**Hand-over note: rear swivel mounting, 32 mm cylinder**

I visited a builder of packing and sorting machines. His 32 mm air cylinders work flaps and gates, so each must swing in one plane while it pushes. He needs a rear clevis swivel flange: a fork on a base that screws to the cylinder's rear cap, with a cross pin through the machine's eye. We would also list it in our catalogue, at 60,000 sets a year, screws included.

**Fixed by ISO 15552 (MP2) and its neighbours**
- Cap: four M6 threads, 16 mm deep, on a 32.5 mm square; spigot 30 d11, 4 mm high; footprint 45 x 45 mm.
- Pin: 10 e8, its axis 22 ±0.2 mm above the mounting face.
- Fork: gap 26 H14, 45 h14 across, at most 11 mm radius round the pin.
- Machine's eye: 25.4 to 25.8 mm wide, bore 10 H9, end radius and half the shank's depth up to 11 mm.

**Needs**
- Takes the full thrust of the cylinder at 10 bar, pushing or pulling, with three times that before anything yields.
- Swings 60° to each side, up to 30 cycles a minute, for a million cycles without grease.
- Factory air, sometimes damp, -20 to 70 °C.
- A fitter reaching into the frame takes the pin out and refits it without tools, with no more than 30 N of thumb force. Nothing may work loose by itself.
- Cylinders stand side by side, so at most 65 mm along the pin, play included.
- At most 120 g with screws, since the cylinders often ride on moving arms.
- Works cost below €3.00 a set.

**Our side**
We make cylinder mountings. One person assembles these at a bench with a hand press and has a minute per set.

The designer's answer:

**What the cylinder asks of the fork**

A 32 mm piston at 10 bar gives π/4 × 32² × 1.0 = 804 N. Each lug takes half, 402 N. Pushing, the cap bears straight on the base. Pulling, the force goes through the lug crowns, the ears and the screws. Three times the load is about 2,400 N.

The standard fixes the gap, the width and the axis height. What remains open is how the fork is made, what the pin turns in, and how it is held without tools.

**A light fork at 60,000 a year**

The fork needs about 12.5 cm³ of metal. In cast iron that is 90 g. The pin, clips, bushes and screws add some 64 g, so the set would weigh over 150 g against a limit of 120. In aluminium the fork weighs about 34 g.

Milling it from aluminium bar is possible, but a block 45 x 45 x 30.3 mm holds 61 cm³, and four fifths would become chips. With €3.00 for the whole set, I choose a die casting in A380. Only the mounting face, the gap's two faces, the spigot recess and the bush seats are machined.

**Drawing the casting from the die**

The die opens along the height of the lugs. Two slides form the outer lug faces, which can therefore stand upright, 44.7 mm apart at every height.

The gap can't stay as cast. Even at 0.7° of draft it would run from 26 mm at the root to 26.5 at the top, which fills the whole H14 band and leaves nothing for scatter in the casting. So I have it cast narrower, from 25.2 to 25.7 mm, and its two faces milled parallel, 26.25 mm apart. The cutter runs down to the deck, where its corners leave a 1.2 mm root radius, and tumbling takes off the burrs. It removes 0.3 mm a side at the top and 0.5 at the root. With 1.5° of draft that would be 0.8 at the root, deep enough to open pores, so I stay at 0.7°. So little draft grips the die, so the core must be polished and ejectors push on the lug tops. Their pads are 0.4 mm deep, because the round crown falls 0.35 mm across a 4.8 mm pad.

The lug roots would be thick lumps that cool late and turn porous. Hollows 10 mm deep, open at the mounting face, thin them. A 1.6 mm pocket thins the deck to 2.85 mm above the recess.

**Room for the screw heads and the swinging eye**

The four ears lie low, with screw seats 5.5 mm above the mounting face. An M6 x 18 screw then reaches 12.5 mm into the 16 mm thread.

The lugs could have an 11 mm radius, but their drafted flanks would then stand 11.4 mm from the centre at ear level, and the screw heads begin at 11.25. I take 8.3 mm, which puts the flank at 8.7 and leaves room for a 2.4 mm fillet. The seats rise 0.15 mm above the ears, so a head rests on its ring and not on the fillet.

The deck is 9 mm high, 13 mm under the axis, so an eye of 11 mm radius clears it by 2 mm.

The recess is 30 mm across and 4.55 mm deep, for the 4 mm spigot. On the diagonals it passes close under the screw scallops and leaves about 1.5 mm of wall.

**A dry bearing**

A steel pin turning dry in bare aluminium would score it, and there will be no grease. Sintered bronze bushes would run, but they cost more. I buy plain sleeves of PA6 filled with solid lubricant, 10 x 12 x 8 mm. The pressure is 402 / (10 × 8) = 5 MPa. At 60° each way and 30 cycles a minute the pin's surface averages about 10 mm/s, so the bush sees 0.05 MPa·m/s.

Each bush is pressed into a plain 12 H7 seat, 0.6 mm below the outer face. The eye inside and the clip outside keep it from walking out.

**Holding the pin without tools**

A bolt with a lock nut needs spanners, and with a 6.4 mm head and a nut about 10 mm high it takes some 61 of the 65 mm along the pin. Retaining rings are short but need pliers. Spring cotters go in by hand but need a cross hole drilled at each end.

I use a slide-on spring clip at each end, both alike. Its fork enters a groove in the pin, and a latch leaf springs over the pin's end. Nothing moves it back until the lip is lifted. Two clips also spare the pin a head, so it can be turned from 10 mm bar and drawn from either side.

**The pin**

It is free-cutting steel 11SMnPb30, 54.5 mm long, ground to 9.95 mm. About 0.008 mm of zinc brings it to 9.966, within 10 e8. Shear is 402 / 78 = 5 MPa. Even if the eye pressed only at mid-length, bending would be 402 × 17.75 / 97 = 74 MPa.

The grooves are 8 mm across and 1 mm wide. They lie outside the lugs, away from the bending.

**The clip**

It is folded from 0.4 mm spring strip, stamped and formed soft, then hardened, zinc plated and baked. Its 8.2 mm slot catches the pin's head by nearly 0.9 mm on each side. The tips reach further than the lip, so they are under the head before the lip starts to climb the pin's chamfer. The latch must rise about 3.5 mm; a window through the loop leaves two narrow straps that allow this.

The back is bowed 0.7 mm toward the lug to take up end play. Between lug and groove wall there is 1.4 mm; less the strip and the bow, 0.3 mm of float remains each way.

**Assembly at the bench**

1. Press in both bushes from outside, with a stepped mandrel that stops on the lug face.
2. Slide the pin through.
3. Push on the two clips until they snap.
4. Check that the pin turns, and bag the set with its four screws.

**Check against the brief**

- *ISO interfaces:* met for the width of 44.7 (45 h14), the axis at 22 (±0.2) and the lug radius of 8.3 mm (at most 11). Toward the cap, the base of 44.7 x 45 mm keeps to the footprint, the 30 H11 recess is 0.55 mm deeper than the spigot is high, and the screws stand on the 32.5 mm square. The gap is met too: milled to 26.25 mm, it has about 0.25 mm to either limit of H14. The bushes come to 10 E10 after pressing, so the pin has 0.05 to 0.13 mm of play, up to 0.05 more than an H9 bore would give. That comes with a stock bush; the builder has yet to say whether it suits him, and if not, a closer bush is needed.
- *Three times 804 N:* met for the pin, at 3 × 74 = 222 MPa in the harshest case, against a yield of at least 375 MPa for drawn bar. To be tested for the fork, bushes and screws. Direct stress beside the bore is 402 / (2 × 2.3 × 9.2) = 9.5 MPa, but the crown also bends and is only 1.9 mm thick under the ejector pads. It needs a pull test at 2,400 N, which also puts 15 MPa on the bushes and 600 N on each screw. Before release the crown's bending must also be worked out, for that load and for a million cycles at 804 N.
- *Swing of 60°:* met, with 2 mm over the deck and over 4 mm past the screw heads. At 90° the deepest shank would strike the heads.
- *A million dry cycles, damp air, -20 to 70 °C:* to be tested. The pin, clips and screws are zinc plated and the fork is bare. PA6 swells in damp air, which takes up some of the pin's play. The bush maker's figures must first show that the tightest fit, with 0.05 mm, stays free, and that 5 MPa and 0.05 MPa·m/s are allowed at 70 °C.
- *Pin out by hand, under 30 N:* no tools are needed. I estimate 14 to 20 N to fit a clip and 14 N to lift its latch; to be tested. The pin must travel about 40 mm sideways to free the eye, so a close row of cylinders has to be taken apart from its open end. Inside such a row the need isn't met. This stays open: the builder must say whether he can work that way or leave some 40 mm free beside each pin.
- *Nothing works loose:* to be tested. The latch blocks the clip and the screws hold by their preload, but both need a vibration test. The clips turn freely, and one whose back stands over the round crown, or is forced flat, allows more than 0.3 mm of float. The limit is 1.0 mm each way.
- *65 mm along the pin:* met. It is 55.5 mm over the clip lips, and 57.5 with the most float both ways.
- *120 g:* met, about 98 g with screws.
- *€3.00:* not costed. The casting with few machined faces, the stock bushes and screws, the headless pin and the two identical clips serve it. Milling the gap adds a cut.
- *One minute per set:* to be tested.

design.py (build123d, millimetres) builds the pieces and their assembly, and ends with product, the parts list, where each made piece names the folder of its shop programs. Its other words: bodies: what moves as one, the first standing still; joins: how the copies of a body hold; joints: a tree, each at 0 in the pose drawn; after: joints that move first; flexible: thin and springy; stops: copies that meet at the end of a range; order: each copy with the way it comes from, and how far; show: about six seconds of the product at work; stands: false if it is held, hung or bolted down; mounted: what a wall, door or bench holds; comes_out: pulls right out; hosted: borne by the machine named in part_of; part_of: the larger machine; limbs: a latch, tab or flap that bends as part of its piece; carries: the load of its use; yearly: how many are made in a year; spec: the ratings, loads, sizes and flows of such a product; turn: leaves its place by turning.

FILE: design.py
"""Rear clevis swivel flange (MP2) for a 32 mm ISO 15552 cylinder, with the four M6 screws that hold it on the rear cap."""
from math import cos, radians, sin, tan

from build123d import *


# Body: faces to ISO 15552, size 32
BOLT_SQUARE, BOLT_HOLE = 32.5, 6.6  # the hole's size at the seat; its draft opens toward the cylinder
SEAT_Z, SEAT_D = 5.5, 10.2
AXIS_Z = 22
WIDTH = 44.7  # the middle of 45 h14; slides form these two faces, so they have no draft
GAP = 26.25  # the middle of 26 H14; its faces are milled, in a gap cast 25.2 wide at the root and 25.7 at the crown
RECESS_D, RECESS_DEPTH, RECESS_R = 30, 4.55, 0.5  # H11, takes the cylinder's spigot, 4 high

# Body: cast form
DRAFT, CORE_DRAFT, POCKET_DRAFT = 1.5, 2, 10
EAR_R, EAR_Z = 6.25, 5.35
WAIST, WAIST_R = 34, 2
DECK_Z = 9
LUG_R = 8.3
SCALLOP_R, SCALLOP_BLEND = 8.5, 2.6
SCALLOP_FILLET, ROOT_FILLET, EDGE_FILLET, FLOOR_FILLET = 2.4, 1.2, 0.6, 1  # the edges of the milled gap are drawn as round as the cast ones, but tumbling leaves them sharper
POCKET_L, POCKET_W, POCKET_R, POCKET_DEPTH = 17.5, 12, 3, 1.6
CORE_X, CORE_L, CORE_W, CORE_DEPTH = 18.6, 11, 3.6, 10  # hollows that thin the lug roots
LUG_PAD_X, LUG_PAD_D, LUG_PAD_DEPTH = 17.4, 4.8, 0.4
DECK_PAD_GRID, DECK_PAD_D, DECK_PAD_DEPTH = (14, 21.5), 3.8, 0.15
BORE_D, LEAD_IN = 12, 0.5  # H7; the inner mouths are only tumbled, not chamfered
BREAK = 0.3

# Bush: a stock plastic sleeve, sold oversize; pressed into 12 H7, its bore comes to 10 E10
BUSH_ID, BUSH_L, BUSH_LEAD = 10, 8, 0.5
BUSH_SUNK = 0.6  # under the lug's outer face, on which the press's stepped mandrel stops

# Pin, for an ISO 15552 eye with a bore of 10 H9
PIN_D = 9.95  # 10 e8 once plated
PIN_L, PIN_CHAMFER = 54.5, 1
HEAD_L = 3.5
GROOVE_D, GROOVE_W = 8, 1

# Clip: its z is the pin's axis, and its fork opens toward +x
STRIP, CLIP_W = 0.4, 18
FORK_L, TIP_L, TIP_ANGLE, TIP_R = 8.8, 4, 5, 1.2  # a little long, so that the tips are in the groove before the lip meets the pin
BOW_X, BOW_ANGLE, BACK_L = 2, 7, 5.5  # the bow takes up the end play between groove and lug
LEAF_L, LEAF_SLOPE = 13.4, 10.2
LIP_L, LIP_ANGLE, LIP_R = 4.2, 57, 3  # the lip rides up the chamfer of the pin
BEND_R = LOOP_R = 4 * STRIP
SLOT_W, OVERTRAVEL = GROOVE_D + 0.2, 0.3  # the slot runs on past the pin, so that the latch always drops
EYE_D = 10.4
WINDOW_X, WINDOW_R = 6.5, 1
CLIP_PLAY = 0.05
CLIPS = {1: (1, 25), 2: (-1, 99)}  # side of the fork, and turn about the pin
LATCH_LIFT, CLIP_TRAVEL = 14, 24

# Screw: ISO 4762, class 8.8, tightened to 6 Nm in the 16 deep holes of the cylinder's cap
SCREW_D, SCREW_L = 6, 18
SCREW_HEAD_D, SCREW_HEAD_H, SCREW_CHAMFER = 10, 6, 0.5
SOCKET_AF, SOCKET_DEPTH = 5, 3.3

# Ratings
THRUST = 804  # N, a 32 mm piston at 10 bar

BOLT = BOLT_SQUARE / 2
HALF = BOLT + EAR_R
FACE_X = WIDTH / 2
TOP_Z = AXIS_Z + LUG_R
GROOVE_X = PIN_L / 2 - HEAD_L
CLIP_X = GROOVE_X - CLIP_PLAY - STRIP
LOOP_ANGLE = 180 + BOW_ANGLE + LEAF_SLOPE
LOOP_CENTRE = Vector(-BOW_X, 0, -BEND_R) + Vector(-BACK_L, 0, BEND_R + STRIP + LOOP_R).rotate(Axis.Y, -BOW_ANGLE)
END_FLOAT = CLIP_X - FACE_X + LOOP_CENTRE.Z - LOOP_R - STRIP  # each way, until a clip's bow meets its lug
LATCH = Plane(LOOP_CENTRE).rotated((0, LEAF_SLOPE, 0)).offset(LOOP_R)  # underside of the latch leaf, from its root
EYE_AT = -LATCH.origin.X / cos(radians(LEAF_SLOPE))
BOLTS = GridLocations(BOLT_SQUARE, BOLT_SQUARE, 2, 2).locations
STANDING = (Align.CENTER, Align.CENTER, Align.MIN)
HANGING = (Align.CENTER, Align.CENTER, Align.MAX)


def on_axis(side, x, turn=0):
    """A plane across the pin, x out on one side of the fork and facing outward; its own x is turned from upright toward -y."""
    return Plane((side * x, 0, AXIS_Z), x_dir=(0, -sin(radians(turn)), cos(radians(turn))), z_dir=(side, 0, 0))


def scallop():
    """The room round one screw head; its straight wall is the flank of a lug."""
    flank = LUG_R / cos(radians(DRAFT)) + (AXIS_Z - EAR_Z) * tan(radians(DRAFT))
    with BuildPart() as room:
        with BuildSketch(Plane.XY.offset(EAR_Z)) as floor:
            with Locations((BOLT - SCALLOP_R, BOLT - SCALLOP_R)):
                RectangleRounded(2 * HALF, 2 * HALF, SCALLOP_R, align=Align.MIN)
            split(bisect_by=Plane.ZX.offset(flank))
            fillet(floor.vertices().group_by(Axis.Y)[0], SCALLOP_BLEND)
        extrude(amount=TOP_Z)
        draft(room.faces().filter_by(Axis.Z, reverse=True), Plane.XY.offset(EAR_Z), -DRAFT)
        fillet(room.faces().sort_by(Axis.Z)[0].edges(), SCALLOP_FILLET)
    return room.part


def cast_form():
    """The body without its machined recess and bush seats, but with its gap as milled."""
    corner = scallop()
    with BuildPart() as body:
        # Drafted block on the outline of the base
        with BuildSketch() as plan:
            with GridLocations(BOLT_SQUARE, 0, 2, 1):
                SlotCenterToCenter(BOLT_SQUARE, 2 * EAR_R, rotation=90)
            Rectangle(BOLT_SQUARE, WAIST)
            fillet([v for v in plan.vertices() if abs(v.X) < BOLT], WAIST_R)
        extrude(amount=TOP_Z + 1, taper=DRAFT)

        # Upright outer faces
        Box(WIDTH, BOLT_SQUARE, TOP_Z + 1, align=STANDING)
        Box(WIDTH, 2 * HALF, TOP_Z + 1, align=STANDING, mode=Mode.INTERSECT)

        # Four scallops leave the ears, the deck and the lugs
        with PolarLocations(0, 2):
            add([corner, corner.mirror(Plane.YZ)], mode=Mode.SUBTRACT)

        # Round lug tops
        with BuildSketch(Plane.YZ):
            with Locations((0, AXIS_Z + LUG_R * sin(radians(DRAFT)))):
                Rectangle(2 * HALF, 2 * LUG_R, align=(Align.CENTER, Align.MIN))
            with Locations((0, AXIS_Z)):
                Circle(LUG_R, mode=Mode.SUBTRACT)
        extrude(amount=HALF, both=True, mode=Mode.SUBTRACT)

        # Fork gap, for an ISO 15552 eye
        with BuildSketch(Plane.XZ) as gap:
            with Locations((0, DECK_Z)):
                Rectangle(GAP, TOP_Z, align=(Align.CENTER, Align.MIN))
            fillet(gap.vertices().group_by(Axis.Y)[0], ROOT_FILLET)
        extrude(amount=HALF, both=True, mode=Mode.SUBTRACT)
        fillet(body.edges().filter_by_position(Axis.Z, 1, TOP_Z + 1), EDGE_FILLET)

        # Pocket between the lugs
        with BuildSketch(Plane.XY.offset(DECK_Z)):
            RectangleRounded(POCKET_L, POCKET_W, POCKET_R)
        extrude(amount=-POCKET_DEPTH, taper=POCKET_DRAFT, mode=Mode.SUBTRACT)
        floor, *_, rim = body.edges(Select.LAST).group_by(Axis.Z)
        fillet(floor, FLOOR_FILLET)
        fillet(rim, BREAK)

        # Ring seats and cored holes for M6 screws
        with Locations((0, 0, EAR_Z)), Locations(BOLTS):
            Cone((SEAT_D + BREAK) / 2, SEAT_D / 2, SEAT_Z - EAR_Z, align=STANDING)
        with Locations(BOLTS):
            Cone(BOLT_HOLE / 2 + SEAT_Z * tan(radians(CORE_DRAFT)), BOLT_HOLE / 2, SEAT_Z, align=STANDING, mode=Mode.SUBTRACT)

        # Hollows under the lugs
        with BuildSketch():
            with GridLocations(2 * CORE_X, 0, 2, 1):
                SlotOverall(CORE_L, CORE_W, rotation=90)
        extrude(amount=CORE_DEPTH, taper=CORE_DRAFT, mode=Mode.SUBTRACT)
        fillet(body.edges(Select.LAST).group_by(Axis.Z)[-1], FLOOR_FILLET)

        # Ejector pads on the lug tops and the deck
        with Locations((0, 0, TOP_Z - LUG_PAD_DEPTH)), GridLocations(2 * LUG_PAD_X, 0, 2, 1):
            Cylinder(LUG_PAD_D / 2, 1, align=STANDING, mode=Mode.SUBTRACT)
        with Locations((0, 0, DECK_Z - DECK_PAD_DEPTH)), GridLocations(*DECK_PAD_GRID, 2, 2):
            Cylinder(DECK_PAD_D / 2, 1, align=STANDING, mode=Mode.SUBTRACT)
    return body.part


def make_body():
    form = cast_form()
    with BuildPart() as body:
        add(form)

        # Centring recess
        Cylinder(RECESS_D / 2, RECESS_DEPTH, align=STANDING, mode=Mode.SUBTRACT)
        mouth, *_, corner = body.edges(Select.LAST).sort_by(Axis.Z)
        fillet(corner, RECESS_R)
        chamfer(mouth, BREAK)

        # Bush seats in line through both lugs, each with an outer lead-in
        with Locations(on_axis(1, 0)):
            Cylinder(BORE_D / 2, 2 * HALF, mode=Mode.SUBTRACT)
        with Locations(on_axis(1, FACE_X), on_axis(-1, FACE_X)):
            Cone(BORE_D / 2, BORE_D / 2 + LEAD_IN, LEAD_IN, align=HANGING, mode=Mode.SUBTRACT)
    return body.part


def make_bush():
    with BuildPart() as bush:
        with BuildSketch():
            Circle(BORE_D / 2)
            Circle(BUSH_ID / 2, mode=Mode.SUBTRACT)
        extrude(amount=-BUSH_L)
        outside = bush.faces().filter_by(GeomType.CYLINDER).sort_by(SortBy.AREA)[-1]
        chamfer(outside.edges().sort_by(Axis.Z)[0], BUSH_LEAD, BUSH_LEAD * tan(radians(30)), reference=outside)
    return bush.part


def make_screw():
    with BuildPart() as screw:
        Cylinder(SCREW_HEAD_D / 2, SCREW_HEAD_H, align=STANDING)
        Cylinder(SCREW_D / 2, SCREW_L, align=HANGING)
        tip, *_, top = screw.edges().sort_by(Axis.Z)
        chamfer([tip, top], SCREW_CHAMFER)
        with BuildSketch(Plane.XY.offset(SCREW_HEAD_H)):
            RegularPolygon(SOCKET_AF / 2, 6, major_radius=False)
        extrude(amount=-SOCKET_DEPTH, mode=Mode.SUBTRACT)
    return screw.part


def make_pin():
    with BuildPart() as pin:
        Cylinder(PIN_D / 2, PIN_L)
        chamfer(pin.edges().filter_by(GeomType.CIRCLE), PIN_CHAMFER)
        with BuildSketch(Plane.XZ):
            with Locations((GROOVE_D / 2, 0)), GridLocations(0, 2 * GROOVE_X - GROOVE_W, 1, 2):
                Rectangle(PIN_D, GROOVE_W, align=(Align.MIN, Align.CENTER))
        revolve(axis=Axis.Z, mode=Mode.SUBTRACT)
    return pin.part


def make_clip():
    with BuildPart() as clip:
        # Side view along the strip's middle: fork and tips, then bowed back, loop, latch leaf and lip
        with BuildSketch(Plane.XZ):
            with BuildLine():
                fork = Line((-BOW_X, STRIP / 2), (FORK_L, STRIP / 2))
                knee = JernArc(fork @ 1, fork % 1, BEND_R + STRIP / 2, -TIP_ANGLE)
                PolarLine(knee @ 1, TIP_L, direction=knee % 1)
                bow = JernArc(fork @ 0, -(fork % 0), BEND_R + STRIP / 2, BOW_ANGLE)
                back = PolarLine(bow @ 1, BACK_L, direction=bow % 1)
                loop = JernArc(back @ 1, back % 1, LOOP_R + STRIP / 2, -LOOP_ANGLE)
                leaf = PolarLine(loop @ 1, LEAF_L, direction=loop % 1)
                heel = JernArc(leaf @ 1, leaf % 1, BEND_R + STRIP / 2, LIP_ANGLE)
                PolarLine(heel @ 1, LIP_L, direction=heel % 1)
            trace(line_width=STRIP)
        extrude(amount=CLIP_W / 2, both=True)

        # Window through the loop
        with BuildSketch():
            with Locations((-WINDOW_X, 0)):
                RectangleRounded(BACK_L, SLOT_W, WINDOW_R, align=(Align.MAX, Align.CENTER))
        extrude(amount=CLIP_W, both=True, mode=Mode.SUBTRACT)

        # Fork slot, which sits in the pin's groove
        with BuildSketch(Plane.XY.offset(STRIP)):
            SlotCenterPoint((CLIP_W / 2, 0), (-OVERTRAVEL, 0), SLOT_W)
        extrude(amount=-TIP_L, mode=Mode.SUBTRACT)

        # Keyhole in the latch leaf, which snaps over the pin's head
        with BuildSketch(LATCH):
            with Locations((EYE_AT, 0)):
                Circle(EYE_D / 2)
                Rectangle(EYE_AT, SLOT_W, align=(Align.MAX, Align.CENTER))
        extrude(amount=STRIP, mode=Mode.SUBTRACT)

        # Rounded corners of the tips and the lip
        corners = clip.edges().filter_by(lambda e: abs(e.length - STRIP) < 0.01).sort_by(Axis.X)[-6:].sort_by(Axis.Z)
        fillet(corners[:4], TIP_R)
        fillet(corners[4:], LIP_R)
    return clip.part


MOUNT = Pos(0, 0, SCREW_L - SEAT_Z)
PIVOT = [0, 0, MOUNT.position.Z + AXIS_Z]
CLIP_AT = {n: Plane(MOUNT * Location(on_axis(side, CLIP_X, turn))) for n, (side, turn) in CLIPS.items()}
SCREWS = [f"Screw-{n + 1}" for n in range(len(BOLTS))]

if __name__ == "__main__":
    body, bush, pin, clip, screw = make_body(), make_bush(), make_pin(), make_clip(), make_screw()
    assembly = Compound(children=[
        MOUNT * body,  # Body-1
        MOUNT * Location(on_axis(1, FACE_X - BUSH_SUNK)) * bush,  # Bush-1
        MOUNT * Location(on_axis(-1, FACE_X - BUSH_SUNK)) * bush,  # Bush-2
        MOUNT * Location(on_axis(1, 0)) * pin,  # Pin-1
        Location(CLIP_AT[1]) * clip,  # Clip-1
        Location(CLIP_AT[2]) * clip,  # Clip-2
        *[MOUNT * Pos(0, 0, SEAT_Z) * place * screw for place in BOLTS],  # Screw
    ])

product = {
    "name": "Rear clevis swivel flange for a 32 mm ISO cylinder",
    "yearly": 60000,
    "part_of": "pneumatic cylinder",
    "pieces": {
        "Body": {"folder": "body", "material": "aluminium A380", "finish": "aluminium"},
        "Bush": {"bought": "plain sleeve bush 10 x 12 x 8, plastic", "material": "filled pa6 with solid lubricant", "finish": "black plastic", "grams": 0.4},
        "Pin": {"folder": "pin", "material": "free-cutting steel 11SMnPb30", "finish": "zinc steel"},
        "Clip": {"folder": "clip", "material": "spring steel", "finish": "zinc steel", "flexible": True},
        "Screw": {"bought": f"ISO4762 M{SCREW_D}x{SCREW_L}", "finish": "zinc steel", "hosted": True},
    },
    "bodies": {"fork": ["Body-1", "Bush-1", "Bush-2", *SCREWS], "pin": ["Pin-1"], "clip 1": ["Clip-1"], "clip 2": ["Clip-2"]},
    "joins": [[f"Bush-{n}", "Body-1", "press"] for n in (1, 2)],
    "joints": [
        # With both clips on, the pin turns without end; only drawing it needs a clip off
        {"name": "pivot", "type": "turn-slide", "on": "fork", "moves": "pin", "at": PIVOT, "axis": [1, 0, 0],
         "range": {"slide": [-END_FLOAT, PIN_L], "turn": [-180, 180]}, "after": {"unclip 2": CLIP_TRAVEL}, "comes_out": True},
        *[{"name": f"unclip {n}", "type": "slide", "on": "pin", "moves": f"clip {n}", "at": list(at.origin), "axis": list(-at.x_dir),
           "range": [0, CLIP_TRAVEL], "after": {f"latch {n}": LATCH_LIFT}, "comes_out": True} for n, at in CLIP_AT.items()],
    ],
    "stops": [{"joint": "pivot.slide", "at": -END_FLOAT, "between": ["Clip-1", "Body-1"]}],
    # The latch leaf turns about the crown of the loop; the back bends with it, so that about 14 N lifts it
    "limbs": [
        {"name": f"latch {n}", "of": f"Clip-{n}", "box": [[-CLIP_W, -CLIP_W, STRIP + 0.02], [CLIP_W, CLIP_W, CLIP_W]],
         "at": list(at.from_local_coords((LOOP_CENTRE.X - LOOP_R, 0, STRIP))), "axis": list(-at.y_dir), "range": [0, LATCH_LIFT]}
        for n, at in CLIP_AT.items()
    ],
    "order": [
        {"put": ["Body-1"]},
        {"put": ["Bush-1"], "from": [1, 0, 0], "travel": 12},
        {"put": ["Bush-2"], "from": [-1, 0, 0], "travel": 12},
        {"put": ["Pin-1"], "from": [-1, 0, 0], "travel": PIN_L},
        # A clip is pushed straight into its groove, and its latch springs over the head of the pin
        *[{"put": [f"Clip-{n}"], "from": list(-at.x_dir), "travel": CLIP_TRAVEL} for n, at in CLIP_AT.items()],
        {"put": SCREWS, "from": [0, 0, 1], "travel": SCREW_L + 5},
    ],
    "show": [
        {"move": {"pivot.turn": 180}, "seconds": 1},
        {"move": {"pivot.turn": -180}, "seconds": 1.6},
        {"move": {"pivot.turn": 0}, "seconds": 1},
        {"move": {"latch 2": LATCH_LIFT}, "seconds": 0.3},
        {"move": {"unclip 2": CLIP_TRAVEL}, "seconds": 0.6},
        {"move": {"pivot.slide": 40}, "seconds": 0.7},
        {"move": {"pivot.slide": 0}, "seconds": 0.7},
        {"move": {"unclip 2": 0}, "seconds": 0.6},
        {"move": {"latch 2": 0}, "seconds": 0.2},
    ],
    "stands": False,
    "mounted": ["Body-1", *SCREWS],
    "carries": [{"on": ["Pin-1"], "newtons": THRUST}],
    "spec": {
        "size": [55.5, 2 * HALF, None],
        "mates": [["Body-1", "ISO mounting 32"], ["Body-1", "ISO clevis 32"]],
        "loads": [{"on": "Pin-1", "newtons": THRUST, "way": [0, 0, way], "at": PIVOT} for way in (1, -1)],
    },
}
